**Hand-over after the visit to a network switch maker**

They need a single-port QSFP28 cage with a heat sink: the metal sleeve on the host board that guides, holds, shields and cools one pluggable transceiver. They want 300,000 a year. Technicians swap modules live, from the front, without tools; allow 100 swaps.

**Given interfaces** (mm; x runs forward from the host connector's guide posts)
- Module 18.35 × 8.5, port 18.65 × 8.8. The module's underside lies 0.75 above the board. It stops at x 0 and is caught by a recess in each flank at x 29.9, 4.25 above the board.
- Board 1.57 thick, with twelve plated 1.05 holes. Two rows, 19 apart: x 34.6/25.6/16.6/7.6/−3.1 and x 30.1/21.1/12.1/3.1/−7.6. One pair at x −10.6, 7.2 apart.
- The cage goes on cold, after soldering, at up to 45 N a hole.
- Connector: x −9.9 to 2.9, 18.2 wide, 5.35 high.
- Panel 0.8 to 2.6 thick, centred at x 43.8. Cutout 20 × 10.15, centred 5.2 above the board.
- A status LED on the board at x −16 must show at a 2.54 panel hole, centred 13.05 above the board. Keep 1 mm above the board free for the LED.

**Targets**
- Room: 75 long, 23 wide, 18 above the board, with or without a module.
- Mass: 18 g at most.
- A latched module holds against a 90 N pull. Insertion takes 60 N at most, withdrawal 30 N.
- The module gives off 3.5 W. Its lid may run 45 K above the entering air, which flows front to rear at 2 m/s through about 21 × 7 over the port.
- −40 to 85 °C.
- Ground contact with panel and module on all four sides, and the connector's bay closed all round. No sealing against dust or water.

**Maker:** a stamping and moulding shop for connector hardware. Its tools can't fold strip square on an inside radius below 1.2 times the thickness.

## Design

## What the brief asks of thin metal

The port and footprint are fixed, so the freedom lies in how one sleeve can be spring, stop, shield and press-fit at once. Heights are from the board. The load cases are:

- Module pushed home: 60 N on the stop.
- Latched module pulled: 90 N is asked. I design for 125 N, or 62.5 N a latch.
- Pressing on: 12 × 45 = 540 N, of which 90 N goes to the rear pair.
- Heat: 3.5 W through a lid that slides in and out 100 times.

## Choices that shape the layout

| Question | Chosen | Rejected, and why |
| --- | --- | --- |
| Sleeve | Folded body with a separate floor | One folded box: the latches need spring temper, which takes embosses of about 0.3 mm in this strip. The floor needs ribs 0.5 deep. |
| Latches | Tongues cut from the walls | Separate leaf springs: two more pieces, with welds in the 62.5 N load path. |
| Cooling | Sink that rides on the lid | Sink fixed flush with the port's ceiling: 0.3 mm of air over 403 mm² is 0.0003 / (0.026 × 0.000403) = 29 K/W, or 100 K at 3.5 W. |
| Sink metal | Aluminium, 6.1 g | Copper: the same 2.27 cm³ weighs 20 g, over the whole allowance. |
| Light's route | Through the sink's middle lane | Over the lifted sink: 16.15 + 2.4 = 18.55 mm, too high. Beside the clip: 10.3 + 2.4 = 12.7 mm from the middle, where 11.5 is allowed. |

## Latches, stop and pins from one strip

The body is 0.25 mm nickel silver. Each tongue leans 0.6 mm into the port. Its slits end 6.45 mm from the tip. Pushed flush, an even tongue would see 1.5 × 135,000 × 0.25 × 0.6 / 6.45² = 730 MPa. Tapering it from 1.8 to 1.0 mm spreads the bending and brings this to about 640 MPa. I therefore order temper R700, which yields at 660 MPa or more. A tongue 1 mm shorter would reach about 900 MPa.

The stop is a tab 10 mm wide, folded down from the metal of the sink's window. As the tab gives, the module bears at the top of its flat face, 0.53 mm below the roof's middle line: 60 × 0.53 / 0.104 = about 306 MPa.

Each pin has an eye between two beams. It is 1.19 mm wide for a 1.05 hole, so the beams yield a little as they close, and their springback grips without solder. The eye lies within the board's thickness.

The two rear pins need a load path of their own. The closed rear wall turns forward on the board and up again as a strut 10 mm wide, keyed in the roof. It buckles at π² × 135,000 × 0.013 / 9.53² = 190 N, against 90 N.

## A floor that carries the module

The floor's top is at 0.75 mm, as the module needs. Two ribs, 0.5 deep, stand on the board. Without them, 12 N from the sink over 30 mm of floor held only at its edges would sag it 5 × 12 × 18.9³ / (384 × 5,270) = 0.2 mm. The ribs need a forming grade, R470.

The floor stops ahead of the connector. A lip bent down to the board shuts the bay there, 0.8 mm clear of the connector.

## A sink that lifts 0.3 mm

The pad hangs 0.6 mm into the empty port. A module lifts it 0.3 mm. The 30° front bevel starts level with the port's ceiling, so a module's nose meets the slope however high it enters.

Above the base stand 90 pins, 4.2 mm high, with about 2,900 mm² of surface including the base. Straight fins would have about 3,200 mm². I give that up so that each row starts a fresh boundary layer; the gain is to be tested.

- Air: 147 mm² × 2 m/s carries 0.35 W/K, a rise of 10 K.
- Surface: 3.5 / (0.0029 × 50) = 24 K, taking 50 W/m²K.
- That leaves 11 K for the dry joint and for spreading.

A clip of full-hard stainless strip spans the sink with two crossbars. They dip 0.35 mm below their grooves when free. I estimate 7 N on an empty port and 12 N on a module, still to be tested. The sink can lift 0.7 mm before its base meets the crossbars. Its front edge is then 0.08 mm from the light pipe, a gap that the fork's play of 0.1 can close, so that edge needs a chamfer.

## Contact fingers and light

Combs of 0.05 mm phosphor bronze fold round the mouth's four edges. Free, the outer crests stand about 0.3 to 0.4 mm beyond the cutout, and the inner ones 0.45 mm into the port. The inner fingers' tails lie in windows, out of the module's way.

The light pipe is pegged to the rear wall. Its tip slides in a fork folded up from the roof. From 20 to 85 °C it outgrows the cage by 49 × 10⁻⁶ × 57 × 65 = 0.18 mm, so the tip must be free lengthwise.

## Materials and what each process asks

| Piece | Material | Process | What it asks of the shape |
| --- | --- | --- | --- |
| Cage | Nickel silver R700, 0.25 | Progressive die | Square folds at 0.3 radius, 0.4 along the rolling direction; reliefs at bend ends |
| Floor | Nickel silver R470, 0.25 | Progressive die | Flange windows clear of the fold |
| Wide springs (2), narrow springs (2) | Phosphor bronze, 0.05, tinned | Progressive die and slide forming | Slits of 0.3, gentle bows |
| Heat sink | Aluminium 6063-T6, black anodised | Extruded, sawn, milled, cross-cut | Gaps 1.7 wide and 4.2 deep; straight through cuts |
| Clip | Stainless 301 full hard, 0.25 | Progressive die, then trim die | Radii of 1.0 or more; overbend for springback |
| Light pipe | Clear polycarbonate | Injection moulding | Draft; polished ends |

At 300,000 a year the dies and the mould are justified. No finished parts are bought, but both nickel silver tempers must be ordered specially.

## From folded body to packed cage

1. Fold the body, key the strut into the roof and close the rear flaps.
2. Pinch the walls, push the floor up until its windows catch, and weld its nose.
3. Hook the springs' tails inside the mouth, push the springs on and weld them.
4. Lay the sink in its window and press the clip down over four lances.
5. Lay the pipe in the middle lane, pinch its arms and slide it forward until the pegs catch.

## Verdicts and weak spots

| Target | Verdict |
| --- | --- |
| 75 × 23 × 18 mm | Met: 66.9 × 20.7 × 16.2 at full lift |
| 18 g | Met: about 14 g (sink 6.1, nickel silver 6.5, rest 1.5) |
| Port, stop, footprint, connector | Met at nominal sizes: port 18.65 × 8.8, stop at x 0, latches at x 29.9, 0.22 free on each side of the connector; the wall pins stand 18.9 apart in rows of 19 |
| LED and light hole | Met at nominal sizes: foot 1.3 above the board, where 1 must stay free, tip 2.3 in the 2.54 hole. That is 0.12 a side, and the fork's play can use up nearly all of it. Fit and brightness to be tested |
| 45 N a hole | Strut met: it buckles at 190 N, against 90; side walls to be tested |
| 90 N retention | To be tested |
| 60 N in, 30 N out, 100 swaps | To be tested |
| Lid within 45 K | To be tested; estimate above |
| −40 to 85 °C | To be tested; the pipe is free to grow |
| Contact on four sides | Met at nominal sizes: about 0.3 of squeeze or more at the panel, and 0.45 − 0.3 = 0.15 or more at the module |
| Connector's bay closed | Not fully met: small holes remain; the largest in the rear wall are two of 2.5 × 1.15. Cover them, unless the buyer allows them |

Weak spots still open:

- The latches run within about 3% of yield when pushed flush. Strip 3% too thick uses that up, so the tongues must be made longer.
- Under a pull, a latch relies on the module's recess to keep its tip from moving sideways. With a free tip it would buckle at about 16 N. The recess's hold must be worked out from the module's drawing; if it is lacking, the tongue must be stiffened.
- The crossbars see about 620 MPa on a module if the rails take half the bending, but 1,230 if they take none, against a yield of 965 or more. At full lift even the better case gives 620 × 1.05 / 0.65 = 1,000 MPa, so the lift must be stopped sooner or the bars made more supple. Set must then be tested.
- The latch slots, 7.15 long, and a strip of roof 1.65 × 5.1 ahead of the sink stay open to radiation. Leakage must be measured, and the strip covered if it is too high.
- A cutout 0.2 mm too high leaves the roof's fingers under 0.1 mm of squeeze. The panel's tolerance decides whether they need taller crests.
- The floor's fingers dip 0.27 mm below the board's top, so the board must end behind x 41.6; the buyer has yet to confirm its edge.
- A cage pressed out of its board is scrap; ask the buyer if rework allows for that.

design.py (build123d, millimetres) builds the pieces and their assembly, and ends with product, the parts list, where each made piece names the folder of its shop programs. Its other words: bodies: what moves as one, the first standing still; joins: how the copies of a body hold; joints: a tree, each at 0 in the pose drawn; holds_by: the pair that keeps a setting, or hand, or load; flexible: thin and springy; stops: copies that meet at the end of a range; order: each copy with the way it comes from, and how far; show: about six seconds of the product at work; stands: false if it is held, hung or bolted down; mounted: what a wall, door or bench holds; bends: pressed aside as the other moves; part_of: the larger machine; limbs: a latch, tab or flap that bends as part of its piece; yearly: how many are made in a year; spec: the ratings, loads, sizes and flows of such a product.

FILE: design.py
"""Single-port QSFP28 cage with a riding heat sink and a light pipe.

In each piece x runs toward the mouth from the host connector's guide posts, and z rises from the host board, or in the springs outward from the middle of their wall.
Outlines and sections are lists of (u, v) or (u, v, radius).
"""
from math import cos, radians, sin, tan

from build123d import *


# Sleeve; the port is that of the QSFP cage standard, for a module of 18.35 x 8.5
T, BEND_R, CORNER_R = 0.25, 0.3, 0.125
SLIT, RELIEF, SEAM = 0.25, 0.2, 0.02
TEMPER = "CuNi18Zn27 R700, yield 660 MPa or more"  # of the cage: latches and pins are springs
GRAIN_R = 0.4  # stop, fork, rear wall and heel are bent along that strip's rolling direction
PORT_W, PORT_H, MODULE_H = 18.65, 8.8, 8.5
FRONT, REAR, UNDER = 47.5, -12.6, 0.5
SILL = UNDER + T  # a module on it has its card at the height of the connector's slot, 3.5
TOP = SILL + PORT_H + T
INNER, OUTER = PORT_W / 2, PORT_W / 2 + T
EAVE, ROOF_HALF = TOP - T - BEND_R, INNER - BEND_R
GRAIN_EAVE, ROOF_REAR, REAR_FOLD = TOP - T - GRAIN_R, REAR + T + GRAIN_R, REAR + T + BEND_R
WALL_REAR = ROOF_REAR + RELIEF

# Press-fit pins on the QSFP single-port footprint, for plated holes of 1.05 in rows 19 apart (the walls are 18.9); side -1 is the near wall
PINS = {-1: (34.6, 25.6, 16.6, 7.6, -3.1), 1: (30.1, 21.1, 12.1, 3.1, -7.6)}
REAR_PIN_X, REAR_PIN_Y = -10.6, 3.6
PIN_L, SHOULDER = 2.05, 1.4
PIN_FLANK = [(0.38, 0, 0.1), (0.73, -0.9, 1.5), (0.17, -PIN_L)]  # neck, belly, tip; a maker also coins the edges of the two beams round
EYE = [(0.14, -0.1, 0.1), (0.45, -0.9, 1.25), (0.14, -1.5, 0.1)]  # it spans all of the pin that is wider than the hole
BOSS_L, BOSS_W, BOSS_R, BOSS_Z = 2.1, 1.1, 0.3, 2.0

# The closed rear wall turns forward on the board and up again, as a strut that is keyed in the roof and stands straight over the rear pins
HEEL, HEEL_HALF, STRUT_HALF = T + GRAIN_R, REAR_PIN_Y - SHOULDER - SLIT, REAR_PIN_Y + SHOULDER
KEY_W, KEY_H = 3, 0.2
BITE_Y, BITE_Z = 4.45, 1.15  # where the rear wall gives its metal to the pins' tips

# Module stop and latches; the stop's sizes, and its distance from the latches' tips, are those of the QSFP cage standard
STOP_X, STOP_W, STOP_DROP = 0, 10, 1.4
LATCH_TIP = STOP_X + 29.9
LATCH_ROOT = 36.1
LATCH_Z, LATCH_W, LATCH_IN, LATCH_GAP = 4.25, 1.8, 0.6, 0.7
LATCH_TIP_W = 1.0  # tapered, to spread the bending along the tongue
WINDOW_FRONT, WINDOW_HALF = 31, 7.1

# Lances that hold clip, floor and rear flaps; the end of each stands square over the edge of its window
LANCE_L, LANCE_RISE = 1.2, 16
LANCE_REACH = LANCE_L * cos(radians(LANCE_RISE)) + T / 2 * sin(radians(LANCE_RISE))
LOCK_PLAY = 0.1
LOCK_L = LANCE_REACH + 2 * LOCK_PLAY
LOCK_MIDDLE = LANCE_REACH + SEAM - LOCK_L / 2  # a window has its play at the lance's root
FLAP_Y, FLAP_TOP, FLAP_X = OUTER + SEAM, 8.95, -11.1
TOE_IN = 2  # flaps and clip rails are bent so many degrees further than they sit, and press on the walls
TONGUE_X, TONGUE_Z = -8.0, (1.4, 4.6)
FLAP_LOCK_X, FLAP_LOCK_W = -10.2, 1.2
FLAP_LOCK_Z = sum(TONGUE_Z) / 2

# Floor; it stands on the board by two ribs, and by a lip that shuts the bay of the QSFP host connector
FLOOR_TEMPER = "CuNi18Zn27 R470, yield 350 MPa or more"  # a forming grade, for the ribs
FLOOR_REAR, FLANGE_TOP, FLANGE_FOOT = 4.6, 3.5, SILL + BEND_R
STEP_X, STEP_Z, FLANGE_FRONT = 37.8, 1.5, 39.7
RIB_X, RIB_Y, RIB_L, RIB_W, RIB_R = 21, 5.5, 26, 1.2, 0.5
LIP_X, LIP_ANGLE, LIP_HALF = 4.15, 60, INNER - SLIT
PILOT_X = 44.5  # from here to the mouth the floor lies between the walls and sets the port's width
FLOOR_LOCK_Z = 1.65
FLOOR_LOCKS = {side: ((36.9, 0.6), ((pins[2] + pins[3]) / 2, 1.9)) for side, pins in PINS.items()}

# EMI springs; their outer fingers fill the QSFP bezel cutout of 20 x 10.15, in panels 0.8 to 2.6 thick about x = 43.8
FOIL = 0.05
FINGER_SLIT, LAND = 0.3, 1.0
WIDE, NARROW, NARROW_Z = (6, 3.0), (3, 2.8), 4.85  # fingers, pitch
TAIL_X, TAIL_L, TAIL_W, TAIL_PLAY = 38.45, 1.7, 0.8, 0.15
SKIN, FINGER_ROOT = (T + FOIL) / 2, 46.2
OUTER_LEAF = [(FRONT, SKIN), (FINGER_ROOT, SKIN, 2), (43.1, SKIN + 0.9, 4.2), (40.1, SKIN)]
INNER_LEAF = [(FRONT, -SKIN), (FINGER_ROOT, -SKIN, 2), (43.0, -SKIN - 0.45, 6), (38.0, -0.01)]
FINGER_END, CORNER_TRIM = 39.5, 0.35  # the inner fingers clear each other in the port's corners

# Clip
CLIP_X, CLIP_HALF, CLIP_T, CLIP_R = 15.15, 12.85, 0.25, 1.0
RAIL_Z, RAIL_TOP, BAR_ROOT = 5.55, 9.1, 9.6
BAR_X, BAR_W, BAR_KNEE, BAR_FLAT, BAR_R = 7.95, 1.8, 7.9, 2.0, 2.0
PRELOAD = 0.35  # the free crossbars dip this far below the floor of their grooves
PUSH_X, NOTCH_W, NOTCH_Z = (2.5, 5.9), 0.6, 7.6
PUSH_TOP, BAR_PEAK = 10.8, 11.95
PRY_HALF, PRY_ROOT, PRY_Z, PRY_TOP, PRY_OUT = PUSH_X[0] - NOTCH_W, 7.9, 8.2, 9.4, 0.5  # the middle tab leans out, for the blade that frees the clip
CATCH_X, CATCH_W, CATCH_Z = 10.05, 2.5, 6.2
CATCH_WINDOW = (2.9, 1.6)
CATCHES = (CLIP_X - CATCH_X, CLIP_X + CATCH_X)
REST_L, REST_W, REST_H, REST_Z = 2.4, 0.8, 0.35, 4.75

# Heat sink, 6.5 high
SINK_REAR, BASE_TOP, SINK_TOP = -11.9, 11.25, 15.45
FIN_L, FIN_W, FIN_R, ROW_PITCH, COLUMN_PITCH, FIRST_COLUMN, GROUP_X = 1.2, 1.5, 0.25, 3.0, 3.2, 2.25, 9.9
CUT_W = ROW_PITCH - FIN_L
GROUPS = ((CLIP_X - GROUP_X, range(-5, 1)), (CLIP_X, range(-2, 3)), (CLIP_X + GROUP_X, range(4)))  # six, five and four rows
ROWS = [x + i * ROW_PITCH for x, steps in GROUPS for i in steps]
COLUMNS = [FIRST_COLUMN + i * COLUMN_PITCH for i in range(3)]
SINK_FRONT, SINK_HALF = max(ROWS) + FIN_L / 2, max(COLUMNS) + FIN_W / 2
CUTS = sorted({round(x + way * ROW_PITCH / 2, 2) for x in ROWS for way in (-1, 1)})[:-1]
GROOVES, GROOVE_W, GROOVE_Z = (CLIP_X - BAR_X, CLIP_X + BAR_X), BAR_W + 0.3, 10.7
PAD_Z, PAD_PLAY, BEVEL_H, REAR_BEVEL_H, BEVEL_ANGLE = 8.95, 0.2, 0.6, 0.2, 30
PAD_REAR, PAD_FRONT, PAD_HALF = STOP_X + PAD_PLAY, WINDOW_FRONT - PAD_PLAY, WINDOW_HALF - PAD_PLAY
LIFT, MOST_LIFT = SILL + MODULE_H - PAD_Z, 0.7  # on a module; until the base meets the crossbars' corners

# Light pipe, from the LED of the QSFP footprint to the bezel's light hole of 2.54
PIPE_W, PIPE_R, TIP_D, TIP_LEAD, TIP_X, TIP_Z, RUN_Z = 2.4, 0.7, 2.3, 0.3, 44.3, 13.05, 14.1
LED_X, FOOT_Z = -16, 1.3
FORK_X, FORK_HALF, FORK_TOP, FORK_CHAMFER = 36.3, 2.3, 14.05, 0.9
SEAT_D = TIP_D + 0.2  # the moulded tip slides through the punched seat
FORK_HOLE_REAR = 31.9
PIPE_PATH = [(LED_X, FOOT_Z), (LED_X, 5.9, 4), (-17.8, RUN_Z, 4.2), (32, RUN_Z, 5), (FORK_X - 0.9, TIP_Z, 3.5), (FORK_X - 0.3, TIP_Z)]
YOKE_REAR, YOKE_FRONT, YOKE_Z, YOKE_H, YOKE_HALF, ARM_W = -19.2, -16.5, 3.9, 3.0, 9.2, 1.8
ARM_END = REAR - SEAM
PEG_D, PEG_HOLE_Y, PEG_HOLE_D, PEG_PRESS = 1.3, 7.8, 1.9, 0.04  # the arms press their pegs outward in the holes
PEG_Y = PEG_HOLE_Y + (PEG_HOLE_D - PEG_D) / 2 + PEG_PRESS
BARB_X, BARB_L, BARB_OUT, BARB_D = REAR + T + 0.05, 1.0, 0.5, (1.0, 0.8)

# Middle lines of the bent strips, and where the bends begin
MID_ROOF, MID_FLOOR, MID_WALL, MID_REAR = TOP - T / 2, SILL - T / 2, OUTER - T / 2, REAR + T / 2
FORK_FOLD, STOP_FOLD, FLAP_FOLD, REAR_HALF = FORK_X + T + GRAIN_R, STOP_X - T - GRAIN_R, FLAP_Y - BEND_R, ROOF_HALF - RELIEF
HEEL_SECTION = [(MID_REAR, BITE_Z), (MID_REAR, T / 2, GRAIN_R), (REAR_PIN_X, T / 2, GRAIN_R), (REAR_PIN_X, BITE_Z)]
LIP_Z = T / 2 * cos(radians(LIP_ANGLE))
LIP_SECTION = [(FLOOR_REAR, MID_FLOOR), (LIP_X, MID_FLOOR, BEND_R), (LIP_X - (MID_FLOOR - LIP_Z) / tan(radians(LIP_ANGLE)), LIP_Z)]
LATCH_SECTION = [(LATCH_ROOT + 0.1, MID_WALL), (LATCH_ROOT, MID_WALL, 0.5), (LATCH_TIP, MID_WALL - LATCH_IN)]
LANCE = [(-0.15, 0), (0, 0, 0.1), (LANCE_L * cos(radians(LANCE_RISE)), LANCE_L * sin(radians(LANCE_RISE)))]
RAMP = [(-REST_L / 2 - 0.15, 0), (-REST_L / 2, 0, 0.1), (-REST_L / 2 + REST_H, REST_H, 0.1)]
RAIL_Y, BAR_Z = OUTER + CLIP_T / 2, GROOVE_Z + CLIP_T / 2 - PRELOAD
HALF_BAR = [(BAR_FLAT, BAR_Z, BAR_R), (BAR_KNEE, BAR_PEAK, BAR_R), (RAIL_Y, BAR_PEAK, CLIP_R), (RAIL_Y, BAR_ROOT)]
PRY_SECTION = [(RAIL_Y, PRY_ROOT), (RAIL_Y, PRY_Z, CLIP_R), (RAIL_Y + PRY_OUT, PRY_TOP)]


def rounded(points, radius=CORNER_R):
    """Gives each corner that has no radius the die's usual one."""
    return [(*p, radius)[:3] for p in points]


def mirrored(points):
    """The same points on the other side of u = 0, in reverse order."""
    return [(-u, *rest) for u, *rest in reversed(points)]


def flipped(points):
    """The same points on the other side of v = 0, in reverse order."""
    return [(u, -v, *r) for u, v, *r in reversed(points)]


def spaced(count, pitch):
    return [(i - (count - 1) / 2) * pitch for i in range(count)]


def slot(u, v, du, dv):
    return rounded([(u - du / 2, v - dv / 2), (u + du / 2, v - dv / 2), (u + du / 2, v + dv / 2), (u - du / 2, v + dv / 2)])


def pin(u):
    """An eye-of-needle pin, from +u to -u."""
    return rounded([(u + du, *rest) for du, *rest in PIN_FLANK + mirrored(PIN_FLANK)])


def eye(u):
    return [(u + du, *rest) for du, *rest in EYE + mirrored(EYE)]


def wall_outline(side):
    """A side wall in x, z, with its five pins: notched for the floor's flanges, and down on the board behind the floor."""
    nose, bay = FLANGE_FRONT + LOCK_PLAY, FLOOR_REAR - LOCK_PLAY
    edge = [(FRONT, EAVE, 0), (FRONT, UNDER), (PILOT_X + LOCK_PLAY, UNDER, 0.1), (PILOT_X + LOCK_PLAY, SILL, 0.1), (nose, SILL), (nose, FLANGE_FOOT)]
    for x in (x for x in PINS[side] if x > bay):
        edge += [(x + SHOULDER, FLANGE_FOOT), (x + SHOULDER, 0), *pin(x), (x - SHOULDER, 0), (x - SHOULDER, FLANGE_FOOT)]
    edge += [(bay, FLANGE_FOOT), (bay, 0), *[p for x in PINS[side] if x < bay for p in pin(x)]]
    return rounded(edge + [(WALL_REAR, 0), (WALL_REAR, EAVE, 0)])


def tail_windows(fingers, middle=0):
    return [slot(TAIL_X, middle + v, TAIL_L, TAIL_W + 2 * TAIL_PLAY) for v in spaced(*fingers)]


def flange_outlines(side):
    """The floor's flanges in x, z, from rear to front: they stand between the pins."""
    gap = SHOULDER + LOCK_PLAY
    pins = [x for x in reversed(PINS[side]) if x > FLOOR_REAR]
    starts = [FLOOR_REAR] + [x + gap for x in pins]
    tops = [[(x - gap, FLANGE_TOP), (x - gap, FLANGE_FOOT, 0)] for x in pins]
    tops.append([(STEP_X, FLANGE_TOP), (STEP_X, STEP_Z), (FLANGE_FRONT, STEP_Z), (FLANGE_FRONT, FLANGE_FOOT, 0)])
    return [rounded([(x, FLANGE_FOOT, 0), (x, FLANGE_TOP), *top]) for x, top in zip(starts, tops)]


def flange_windows(side):
    return [slot(x, FLOOR_LOCK_Z + LOCK_MIDDLE, w + 2 * LOCK_PLAY, LOCK_L) for x, w in FLOOR_LOCKS[side]]


# Half outlines in the roof: the sink's window, the module stop, the opening that the fork is folded from, the fork
WINDOW = rounded([(WINDOW_FRONT, WINDOW_HALF), (STOP_X, WINDOW_HALF), (STOP_X, STOP_W / 2 + 2 * SLIT),
                  (STOP_FOLD - RELIEF, STOP_W / 2 + 2 * SLIT), (STOP_FOLD - RELIEF, STOP_W / 2)])
STOP_TAB = [(STOP_W / 2, GRAIN_EAVE, 0), (STOP_W / 2, TOP - T - STOP_DROP, 0.3)]
OPENING = rounded([(FORK_HOLE_REAR, FORK_HALF + SLIT), (FORK_FOLD + RELIEF, FORK_HALF + SLIT), (FORK_FOLD + RELIEF, FORK_HALF)], 0.1)
FORK = rounded([(FORK_HALF, TOP + GRAIN_R, 0), (FORK_HALF, FORK_TOP - FORK_CHAMFER), (FORK_HALF - FORK_CHAMFER, FORK_TOP)])
KEY_SLOT = slot(REAR_PIN_X, 0, T + 2 * LOCK_PLAY, KEY_W + 2 * LOCK_PLAY)
# Half the cut round a latch and half its tongue; half the rear wall, half its strut, and a corner flap
LATCH_CUT = rounded([(LATCH_TIP - LATCH_GAP, LATCH_Z + LATCH_W / 2 + SLIT), (LATCH_ROOT + SLIT, LATCH_Z + LATCH_W / 2 + SLIT),
                     (LATCH_ROOT + SLIT, LATCH_Z + LATCH_W / 2), (LATCH_SECTION[0][0], LATCH_Z + LATCH_W / 2, 0)], 0.1)
LATCH = [(LATCH_SECTION[0][0], LATCH_W / 2), (LATCH_ROOT - RELIEF, LATCH_W / 2), (LATCH_TIP - 0.1, LATCH_TIP_W / 2)]
REAR_WALL = rounded([(REAR_HALF, GRAIN_EAVE, 0), (REAR_HALF, FLAP_TOP), (FLAP_FOLD, FLAP_TOP, 0), (FLAP_FOLD, 0, 0),
                     (BITE_Y, 0), (BITE_Y, BITE_Z), (HEEL_HALF, BITE_Z), (HEEL_HALF, HEEL, 0)])
STRUT = rounded([(HEEL_HALF, HEEL, 0), (HEEL_HALF, HEEL + RELIEF), (HEEL_HALF + SLIT, HEEL + RELIEF), (HEEL_HALF + SLIT, 0), *pin(REAR_PIN_Y)[::-1],
                 (STRUT_HALF, 0), (STRUT_HALF, TOP - T - SEAM), (KEY_W / 2, TOP - T - SEAM), (KEY_W / 2, TOP - T + KEY_H)], 0.1)
FLAP = rounded([(REAR_FOLD, FLAP_TOP, 0), (FLAP_X, FLAP_TOP), (FLAP_X, TONGUE_Z[1]), (TONGUE_X, TONGUE_Z[1], 0.4), (TONGUE_X, TONGUE_Z[0], 0.4),
                (FLAP_X, TONGUE_Z[0]), (FLAP_X, 0), (REAR_FOLD, 0, 0)])
FLAP_WINDOW = slot(FLAP_LOCK_X + LOCK_MIDDLE, FLAP_LOCK_Z, LOCK_L, FLAP_LOCK_W + 2 * LOCK_PLAY)
# Half a rail of the clip, about its middle
RAIL_END = [(CLIP_HALF, RAIL_Z, 0.4), (CLIP_HALF, RAIL_TOP, 0.4), (BAR_X + BAR_W / 2, RAIL_TOP, 0.25), (BAR_X + BAR_W / 2, BAR_ROOT, 0)]
RAIL_MIDDLE = [(BAR_X - BAR_W / 2, BAR_ROOT, 0), (BAR_X - BAR_W / 2, RAIL_TOP, 0.25), (PUSH_X[1], RAIL_TOP, 0.25), (PUSH_X[1], PUSH_TOP, 0.3), (PUSH_X[0], PUSH_TOP, 0.3),
               (PUSH_X[0], NOTCH_Z, 0.25), (PRY_HALF, NOTCH_Z, 0.25), (PRY_HALF, PRY_ROOT, 0)]
RAIL_WINDOWS = [slot(end * CATCH_X, CATCH_Z + CATCH_WINDOW[1] / 2, *CATCH_WINDOW) for end in (-1, 1)]


def outline(points):
    with BuildSketch() as face:
        with BuildLine():
            FilletPolyline([p[:2] for p in points], radius=[(*p, 0)[2] for p in points], close=True)
        make_face()
    return face.sketch


def section(path, t=T):
    """Strip of thickness t along a middle line whose corners have inside radii."""
    with BuildSketch() as face:
        with BuildLine():
            FilletPolyline([p[:2] for p in path], radius=[p[2] + t / 2 for p in path[1:-1]])
        trace(line_width=t)
    return face.sketch


def plate(plane, shapes, holes=(), t=T, mode=Mode.ADD):
    """Extrudes outlines, less their holes, to both sides of a plane."""
    with BuildSketch(plane, mode=Mode.PRIVATE) as flat:
        add([outline(s) if isinstance(s, list) else s for s in shapes])
        for hole in holes:
            add(outline(hole) if isinstance(hole, list) else hole, mode=Mode.SUBTRACT)
    extrude(flat.sketch, amount=t / 2, both=True, mode=mode)


def emboss(plane, places, length, width, radius, height):
    """Raises flat tops with walls at 45 degrees from a sheet whose outside is the plane."""
    for depth, mode in ((0, Mode.ADD), (T, Mode.SUBTRACT)):
        with BuildSketch(plane.offset(-depth), mode=Mode.PRIVATE) as root:
            with Locations(places):
                RectangleRounded(length + 2 * height, width + 2 * height, radius + height)
        extrude(root.sketch, amount=height, taper=45, mode=mode)


def disc(u, v, d):
    with BuildSketch() as face:
        with Locations((u, v)):
            Circle(d / 2)
    return face.sketch


def fold(plane, u, v, du, dv, width, radius=BEND_R):
    """A square bend whose middle lines meet at u, v and leave it toward du and dv."""
    reach = T + radius
    plate(plane, [section([(u + du * reach, v), (u, v, radius), (u, v + dv * reach)])], t=width)


def sheared(side, x, z, way, width, path):
    """A lance or bridge in a side wall: its opening and its strip. The path runs along way, and outward."""
    plane = Plane((x, side * MID_WALL, z), x_dir=way, z_dir=Vector(way).cross(Vector(0, side, 0)))
    start, end = path[0][0], max(path[-1][0], LANCE_L)
    with BuildPart() as opening:
        plate(plane, [[(start, -T), (end, -T), (end, T), (start, T)]], t=width)
    with BuildPart() as strip:
        plate(plane, [section(path)], t=width)
    return opening.part, strip.part


def roof():
    edge = [(FRONT, ROOF_HALF), (WALL_REAR, ROOF_HALF), (WALL_REAR, REAR_HALF), (ROOF_REAR, REAR_HALF)]
    window = [*WINDOW, (STOP_FOLD, STOP_W / 2, 0)]
    opening = [*OPENING, (FORK_FOLD, FORK_HALF, 0)]
    with BuildPart() as part:
        plate(Plane.XY.offset(MID_ROOF), [edge + flipped(edge)], [window + flipped(window), opening + flipped(opening), KEY_SLOT, *tail_windows(WIDE)])
        # Module stop
        fold(Plane.XZ, STOP_X - T / 2, MID_ROOF, -1, -1, STOP_W, GRAIN_R)
        plate(Plane.YZ.offset(STOP_X - T / 2), [STOP_TAB + mirrored(STOP_TAB)])
        # Fork for the light pipe
        fold(Plane.XZ, FORK_X + T / 2, MID_ROOF, 1, 1, 2 * FORK_HALF, GRAIN_R)
        plate(Plane.YZ.offset(FORK_X + T / 2), [FORK + mirrored(FORK)], [disc(0, TIP_Z, SEAT_D)])
    return part.part

def wall(side):
    pins = PINS[side]
    forms = [sheared(side, FLAP_LOCK_X, FLAP_LOCK_Z, (1, 0, 0), FLAP_LOCK_W, LANCE)]
    forms += [sheared(side, x, FLOOR_LOCK_Z, (0, 0, 1), width, LANCE) for x, width in FLOOR_LOCKS[side]]
    forms += [sheared(side, x, CATCH_Z + LANCE_REACH, (0, 0, -1), CATCH_W, LANCE) for x in CATCHES]
    forms += [sheared(side, x, REST_Z, (1, 0, 0), REST_W, RAMP + mirrored(RAMP)) for x in CATCHES]
    with BuildPart() as latch:
        plate(Plane.XY, [section([(x, side * y, *r) for x, y, *r in LATCH_SECTION])], t=LATCH_W)
        plate(Plane.XZ, [LATCH + flipped(LATCH)], t=2 * PORT_W, mode=Mode.INTERSECT)
    with BuildPart() as part:
        fold(Plane.YZ.offset((FRONT + WALL_REAR) / 2), side * MID_WALL, MID_ROOF, -side, -1, FRONT - WALL_REAR)
        cutout = LATCH_CUT + [(x, 2 * LATCH_Z - z, r) for x, z, r in reversed(LATCH_CUT)]
        plate(Plane.XZ.offset(-side * MID_WALL), [wall_outline(side)], [cutout, *tail_windows(NARROW, NARROW_Z), *map(eye, pins)])
        with Locations((0, 0, LATCH_Z)):
            add(latch.part)
        # Bosses that stiffen the wall over the pins
        outside = Plane((0, side * OUTER, BOSS_Z), x_dir=(1, 0, 0), z_dir=(0, side, 0))
        emboss(outside, [(x, 0) for x in pins if x > FLOOR_REAR], BOSS_L, BOSS_W, BOSS_R, T)
        # Lances for flap, floor and clip, and the clip's stops
        add([opening for opening, _ in forms], mode=Mode.SUBTRACT)
        add([strip for _, strip in forms])
    return part.part


def rear_wall():
    """One closed wall, whose corner flaps lock on the side walls."""
    with BuildPart() as part:
        fold(Plane.XY.offset(FLAP_TOP / 2), MID_REAR, FLAP_Y + T / 2, 1, -1, FLAP_TOP)
        plate(Plane.XZ.offset(-FLAP_Y - T / 2), [FLAP], [FLAP_WINDOW])
        mirror(about=Plane.XZ)
        fold(Plane.XZ, MID_REAR, MID_ROOF, 1, -1, 2 * REAR_HALF, GRAIN_R)
        plate(Plane.YZ.offset(MID_REAR), [REAR_WALL + mirrored(REAR_WALL)], [disc(side * PEG_HOLE_Y, YOKE_Z, PEG_HOLE_D) for side in PINS])
        # Heel, and strut with the rear pins
        plate(Plane.XZ, [section(HEEL_SECTION)], t=2 * HEEL_HALF)
        plate(Plane.YZ.offset(REAR_PIN_X), [STRUT + mirrored(STRUT)], [eye(side * REAR_PIN_Y) for side in PINS])
    return part.part


def make_cage():
    with BuildPart() as cage:
        add([roof(), wall(-1), wall(1), rear_wall()])
    return cage.part


def floor_edge(side, flange):
    """One edge of the floor in x, y from rear to front; flange maps a flange's outline into it."""
    y, nose = OUTER - BEND_R - RELIEF, FLANGE_FRONT + 2 * SLIT
    edge = [p for f in flange_outlines(side) for p in [(f[0][0], y), *flange(f), (f[-1][0], y)]]
    return [(x, side * y, r) for x, y, r in rounded(edge[1:] + [(nose, y), (nose, OUTER), (PILOT_X, OUTER, 0.1), (PILOT_X, INNER, 0.1), (FRONT, INNER)])]


def make_floor():
    with BuildPart() as floor:
        near, far = (floor_edge(side, lambda f: [(p[0], OUTER - BEND_R, 0) for p in (f[0], f[-1])]) for side in PINS)
        plate(Plane.XY.offset(MID_FLOOR), [near + far[::-1]], tail_windows(WIDE))
        # Ribs and rear lip
        emboss(-Plane.XY.offset(UNDER), [(RIB_X, side * RIB_Y) for side in PINS], RIB_L, RIB_W, RIB_R, UNDER)
        plate(Plane.XZ, [section(LIP_SECTION)], t=2 * LIP_HALF)
        for side in PINS:
            for flange in flange_outlines(side):
                x0, x1 = flange[0][0], flange[-1][0]
                fold(Plane.YZ.offset((x0 + x1) / 2), side * (OUTER + T / 2), MID_FLOOR, -side, 1, x1 - x0)
            plate(Plane.XZ.offset(-side * (OUTER + T / 2)), flange_outlines(side), flange_windows(side))
    return floor.part


def make_spring(count, pitch):
    """A comb of fingers folded round a wall's front edge; the wall's middle is z = 0, outside is +z."""
    width = count * pitch - FINGER_SLIT
    with BuildPart() as spring:
        with BuildSketch(Plane.XZ):
            add([section(OUTER_LEAF, FOIL), section(INNER_LEAF, FOIL)])
            with BuildLine():
                CenterArc((FRONT, 0), SKIN, -90, 180)
            trace(line_width=FOIL)
        extrude(amount=width / 2, both=True)
        with Locations([(FRONT - LAND, y, 0) for y in spaced(count - 1, pitch)]):
            Box(10, FINGER_SLIT, 3, align=(Align.MAX, Align.CENTER, Align.CENTER), mode=Mode.SUBTRACT)
        with Locations([(FRONT - LAND, y, 0) for y in spaced(2, width)]):
            Box(10, 2 * CORNER_TRIM, 3, align=(Align.MAX, Align.CENTER, Align.MAX), mode=Mode.SUBTRACT)
        # Each inner finger ends in a narrow tail that lies in a window of the wall
        with Locations([(FINGER_END, y, 0) for y in spaced(count + 1, pitch)]):
            Box(3, pitch - TAIL_W, 3, align=(Align.MAX, Align.CENTER, Align.CENTER), mode=Mode.SUBTRACT)
    return spring.part


def make_wide_spring():
    return make_spring(*WIDE)


def make_narrow_spring():
    return make_spring(*NARROW)


def make_clip():
    half = RAIL_END + RAIL_MIDDLE
    with BuildPart() as clip:
        for side in (-1, 1):
            plate(Plane((CLIP_X, side * RAIL_Y, 0), x_dir=(1, 0, 0), z_dir=(0, -1, 0)), [half + mirrored(half)], RAIL_WINDOWS, CLIP_T)
            plate(Plane.YZ.offset(CLIP_X + side * BAR_X), [section(mirrored(HALF_BAR) + HALF_BAR, CLIP_T)], t=BAR_W)
        plate(Plane.YZ.offset(CLIP_X), [section(path, CLIP_T) for path in (PRY_SECTION, mirrored(PRY_SECTION))], t=2 * PRY_HALF)
    return clip.part


def comb(pad_z):
    """The sink's extruded section in y, z: six fins over a base, and the ridge for the pad."""
    fins = [(y + way * FIN_W / 2, z, FIN_R) for y in COLUMNS for way, z in ((-1, BASE_TOP), (-1, SINK_TOP), (1, SINK_TOP), (1, BASE_TOP))]
    half = fins[:-1] + [(SINK_HALF, TOP, FIN_R), (PAD_HALF, TOP, 0), (PAD_HALF, pad_z, 0)]
    return half + mirrored(half)


def make_heat_sink():
    slope = tan(radians(BEVEL_ANGLE))
    with BuildPart() as sink:
        plate(Plane.YZ.offset((SINK_REAR + SINK_FRONT) / 2), [comb(PAD_Z)], t=SINK_FRONT - SINK_REAR)
        # Cross-cuts part the fins into pins; the two wide ones have a groove, in which a crossbar holds the sink lengthwise
        for places, width, z in ((CUTS, CUT_W, BASE_TOP), (GROOVES, GROOVE_W, GROOVE_Z)):
            with Locations([(x, 0, z) for x in places]):
                Box(width, 30, 10, align=(Align.CENTER, Align.CENTER, Align.MIN), mode=Mode.SUBTRACT)
        # The ridge is cut back to a pad that rides on the module, bevelled at both ends
        ends = [[(end, PAD_Z), (x + way * h / slope, PAD_Z), (x, PAD_Z + h), (x, TOP), (end, TOP)]
                for end, x, way, h in ((SINK_REAR, PAD_REAR, 1, REAR_BEVEL_H), (SINK_FRONT, PAD_FRONT, -1, BEVEL_H))]
        plate(Plane.XZ, ends, t=30, mode=Mode.SUBTRACT)
    return sink.part


def yoke_pocket(front):
    """The room between the light pipe's arms, in x, y, with draft toward the front."""
    half = [(YOKE_FRONT, YOKE_HALF - ARM_W - 0.07, 0.5), (ARM_END, YOKE_HALF - ARM_W), (ARM_END, PEG_Y), (front, PEG_Y)]
    return half + flipped(half)


def make_light_pipe():
    low, high = YOKE_Z - YOKE_H / 2, YOKE_Z + YOKE_H / 2
    with BuildPart() as pipe:
        # Yoke with two arms, which are pinched to let their barbed pegs into the rear wall
        with BuildSketch(Plane.XZ):
            add(outline([(YOKE_REAR, low, 0.5), (ARM_END + 1, low), (ARM_END + 1, high), (YOKE_REAR, high, 1.2)]))
        extrude(amount=YOKE_HALF, taper=0.6, both=True)
        plate(Plane.XY.offset(YOKE_Z), [yoke_pocket(0), [(ARM_END, -10), (0, -10), (0, 10), (ARM_END, 10)]], t=2 * YOKE_H, mode=Mode.SUBTRACT)
        for side in (-1, 1):
            with BuildSketch(Plane.YZ.offset(ARM_END)):
                with Locations((side * PEG_Y, YOKE_Z)):
                    Circle(PEG_D / 2)
            extrude(amount=BARB_X + BARB_L - ARM_END)
            for x, out, d in zip((BARB_X, BARB_X + BARB_L), (BARB_OUT, 0), BARB_D):
                with BuildSketch(Plane.YZ.offset(x)):
                    with Locations((side * (PEG_Y + out), YOKE_Z)):
                        Circle(d / 2)
            loft()
        # Light guide, and its round tip that passes through the fork
        with BuildLine(Plane.XZ):
            FilletPolyline([p[:2] for p in PIPE_PATH], radius=[p[2] for p in PIPE_PATH[1:-1]])
        with BuildSketch(Plane.XY.offset(FOOT_Z)):
            with Locations((LED_X, 0)):
                RectangleRounded(PIPE_W, PIPE_W, PIPE_R)
        sweep()
        with BuildSketch(Plane.YZ.offset(PIPE_PATH[-1][0])):
            with Locations((0, TIP_Z)):
                Circle(TIP_D / 2)
        extrude(amount=TIP_X - PIPE_PATH[-1][0])
        chamfer(pipe.faces().sort_by(Axis.X)[-1].edges(), TIP_LEAD)
    return pipe.part


if __name__ == "__main__":
    board = Location((0, 0, PIN_L))
    wide, narrow = make_wide_spring(), make_narrow_spring()
    assembly = Compound(children=[
        board * make_cage(),  # Cage-1
        board * make_floor(),  # Floor-1
        board * Location((0, 0, MID_ROOF)) * wide,  # Wide EMI spring-1
        board * Location((0, 0, MID_FLOOR), (180, 0, 0)) * wide,  # Wide EMI spring-2
        board * Location((0, -MID_WALL, NARROW_Z), (90, 0, 0)) * narrow,  # Narrow EMI spring-1
        board * Location((0, MID_WALL, NARROW_Z), (-90, 0, 0)) * narrow,  # Narrow EMI spring-2
        board * make_heat_sink(),  # Heat sink-1
        board * make_clip(),  # Clip-1
        board * make_light_pipe(),  # Light pipe-1
    ])

LATCH_SWING = 5.5  # until the tongues lie flush in the walls
SPRINGS = ["Wide EMI spring-1", "Wide EMI spring-2", "Narrow EMI spring-1", "Narrow EMI spring-2"]
product = {
    "name": "QSFP28 cage with heat sink and light pipe",
    "yearly": 300000,
    "part_of": "network switch",
    "stands": False,
    "mounted": ["Cage-1"],  # pressed into the host board
    "pieces": {
        "Cage": {"folder": "cage", "material": "nickel silver", "finish": "#c6c5b9 nickel silver"},  # ordered to TEMPER; the shop lists one softer grade only
        "Floor": {"folder": "floor", "material": "nickel silver", "finish": "#c6c5b9 nickel silver"},  # ordered to FLOOR_TEMPER
        "Wide EMI spring": {"folder": "wide_spring", "material": "phosphor bronze", "finish": "#cfcfc8 tin", "flexible": True},
        "Narrow EMI spring": {"folder": "narrow_spring", "material": "phosphor bronze", "finish": "#cfcfc8 tin", "flexible": True},
        "Heat sink": {"folder": "heat_sink", "material": "aluminium 6063-T6", "finish": "black anodised"},
        "Clip": {"folder": "clip", "material": "stainless spring steel 301", "finish": "stainless steel", "flexible": True},
        "Light pipe": {"folder": "light_pipe", "material": "PC", "finish": "clear"},
    },
    "bodies": {"cage": ["Cage-1"], "sink": ["Heat sink-1"]},
    "joins": [["Floor-1", "Cage-1", "snap"], ["Floor-1", "Cage-1", "weld"],  # the flanges snap on; laser welds where the walls stand on the floor's nose
              ["Clip-1", "Cage-1", "snap"], ["Light pipe-1", "Cage-1", "snap"],
              *[[spring, "Floor-1" if spring == SPRINGS[1] else "Cage-1", "weld"] for spring in SPRINGS]],  # laser spot welds through the lands
    "joints": [{"name": "lift", "type": "slide", "on": "cage", "moves": "sink", "at": [CLIP_X, 0, TOP + PIN_L], "axis": [0, 0, 1], "range": [0, MOST_LIFT], "holds_by": ["Clip-1", "Heat sink-1"]}],
    "stops": [{"joint": "lift", "at": 0, "between": ["Heat sink-1", "Cage-1"]}, {"joint": "lift", "at": MOST_LIFT, "between": ["Heat sink-1", "Clip-1"]}],
    "bends": [["Clip-1", "Heat sink-1"]],  # the crossbars are drawn free, and bear with 7 N on an empty port and 12 N on a module
    "limbs": [{"name": name, "of": "Cage-1", "at": [LATCH_ROOT, side * MID_WALL, LATCH_Z], "axis": [0, 0, -side], "range": [0, LATCH_SWING],
               "box": [[LATCH_TIP - 0.2, side * INNER - 1, LATCH_Z - LATCH_W / 2 - 0.1], [LATCH_ROOT, side * INNER + 1, LATCH_Z + LATCH_W / 2 + 0.1]]}
              for name, side in (("near latch", -1), ("far latch", 1))],
    "order": [
        {"put": ["Cage-1"]},
        {"put": ["Floor-1"], "from": [0, 0, -1], "travel": 8},  # the walls are pinched in to enter the flanges
        *[{"put": [spring], "from": [1, 0, 0], "travel": 12} for spring in SPRINGS],  # the tails are hooked inside the edge first, which opens the comb
        {"put": ["Heat sink-1"], "from": [0, 0, 1], "travel": 10},
        {"put": ["Clip-1"], "from": [0, 0, 1], "travel": 12},
        {"put": ["Light pipe-1"], "path": [[-9, 0, 0], [0, 0, 16]]},
    ],
    "show": [
        {"move": {"near latch": LATCH_SWING, "far latch": LATCH_SWING}, "seconds": 1},
        {"move": {"lift": LIFT}, "seconds": 1},
        {"move": {"near latch": 0, "far latch": 0}, "seconds": 1},
        {"move": {"near latch": LATCH_SWING, "far latch": LATCH_SWING}, "seconds": 1},
        {"move": {"lift": 0}, "seconds": 1},
        {"move": {"near latch": 0, "far latch": 0}, "seconds": 1},
    ],
    "spec": {"mates": [["Cage-1", "QSFP cage"]],
             "air": {"in": [1, 0, 0], "watts": 3.5, "rise": 10, "m_s": 2},  # the module's heat, in the host's air over one port: 21 wide and 7 high
             "loads": [{"on": "Cage-1", "newtons": 60, "way": [-1, 0, 0], "at": [STOP_X, 0, SILL + MODULE_H + PIN_L]},  # a module pushed home, and pulled while latched
                       *[{"on": "Cage-1", "newtons": 125 / 2, "way": [1, 0, 0], "at": [LATCH_TIP, side * (MID_WALL - LATCH_IN), LATCH_Z + PIN_L]} for side in PINS]]},
}
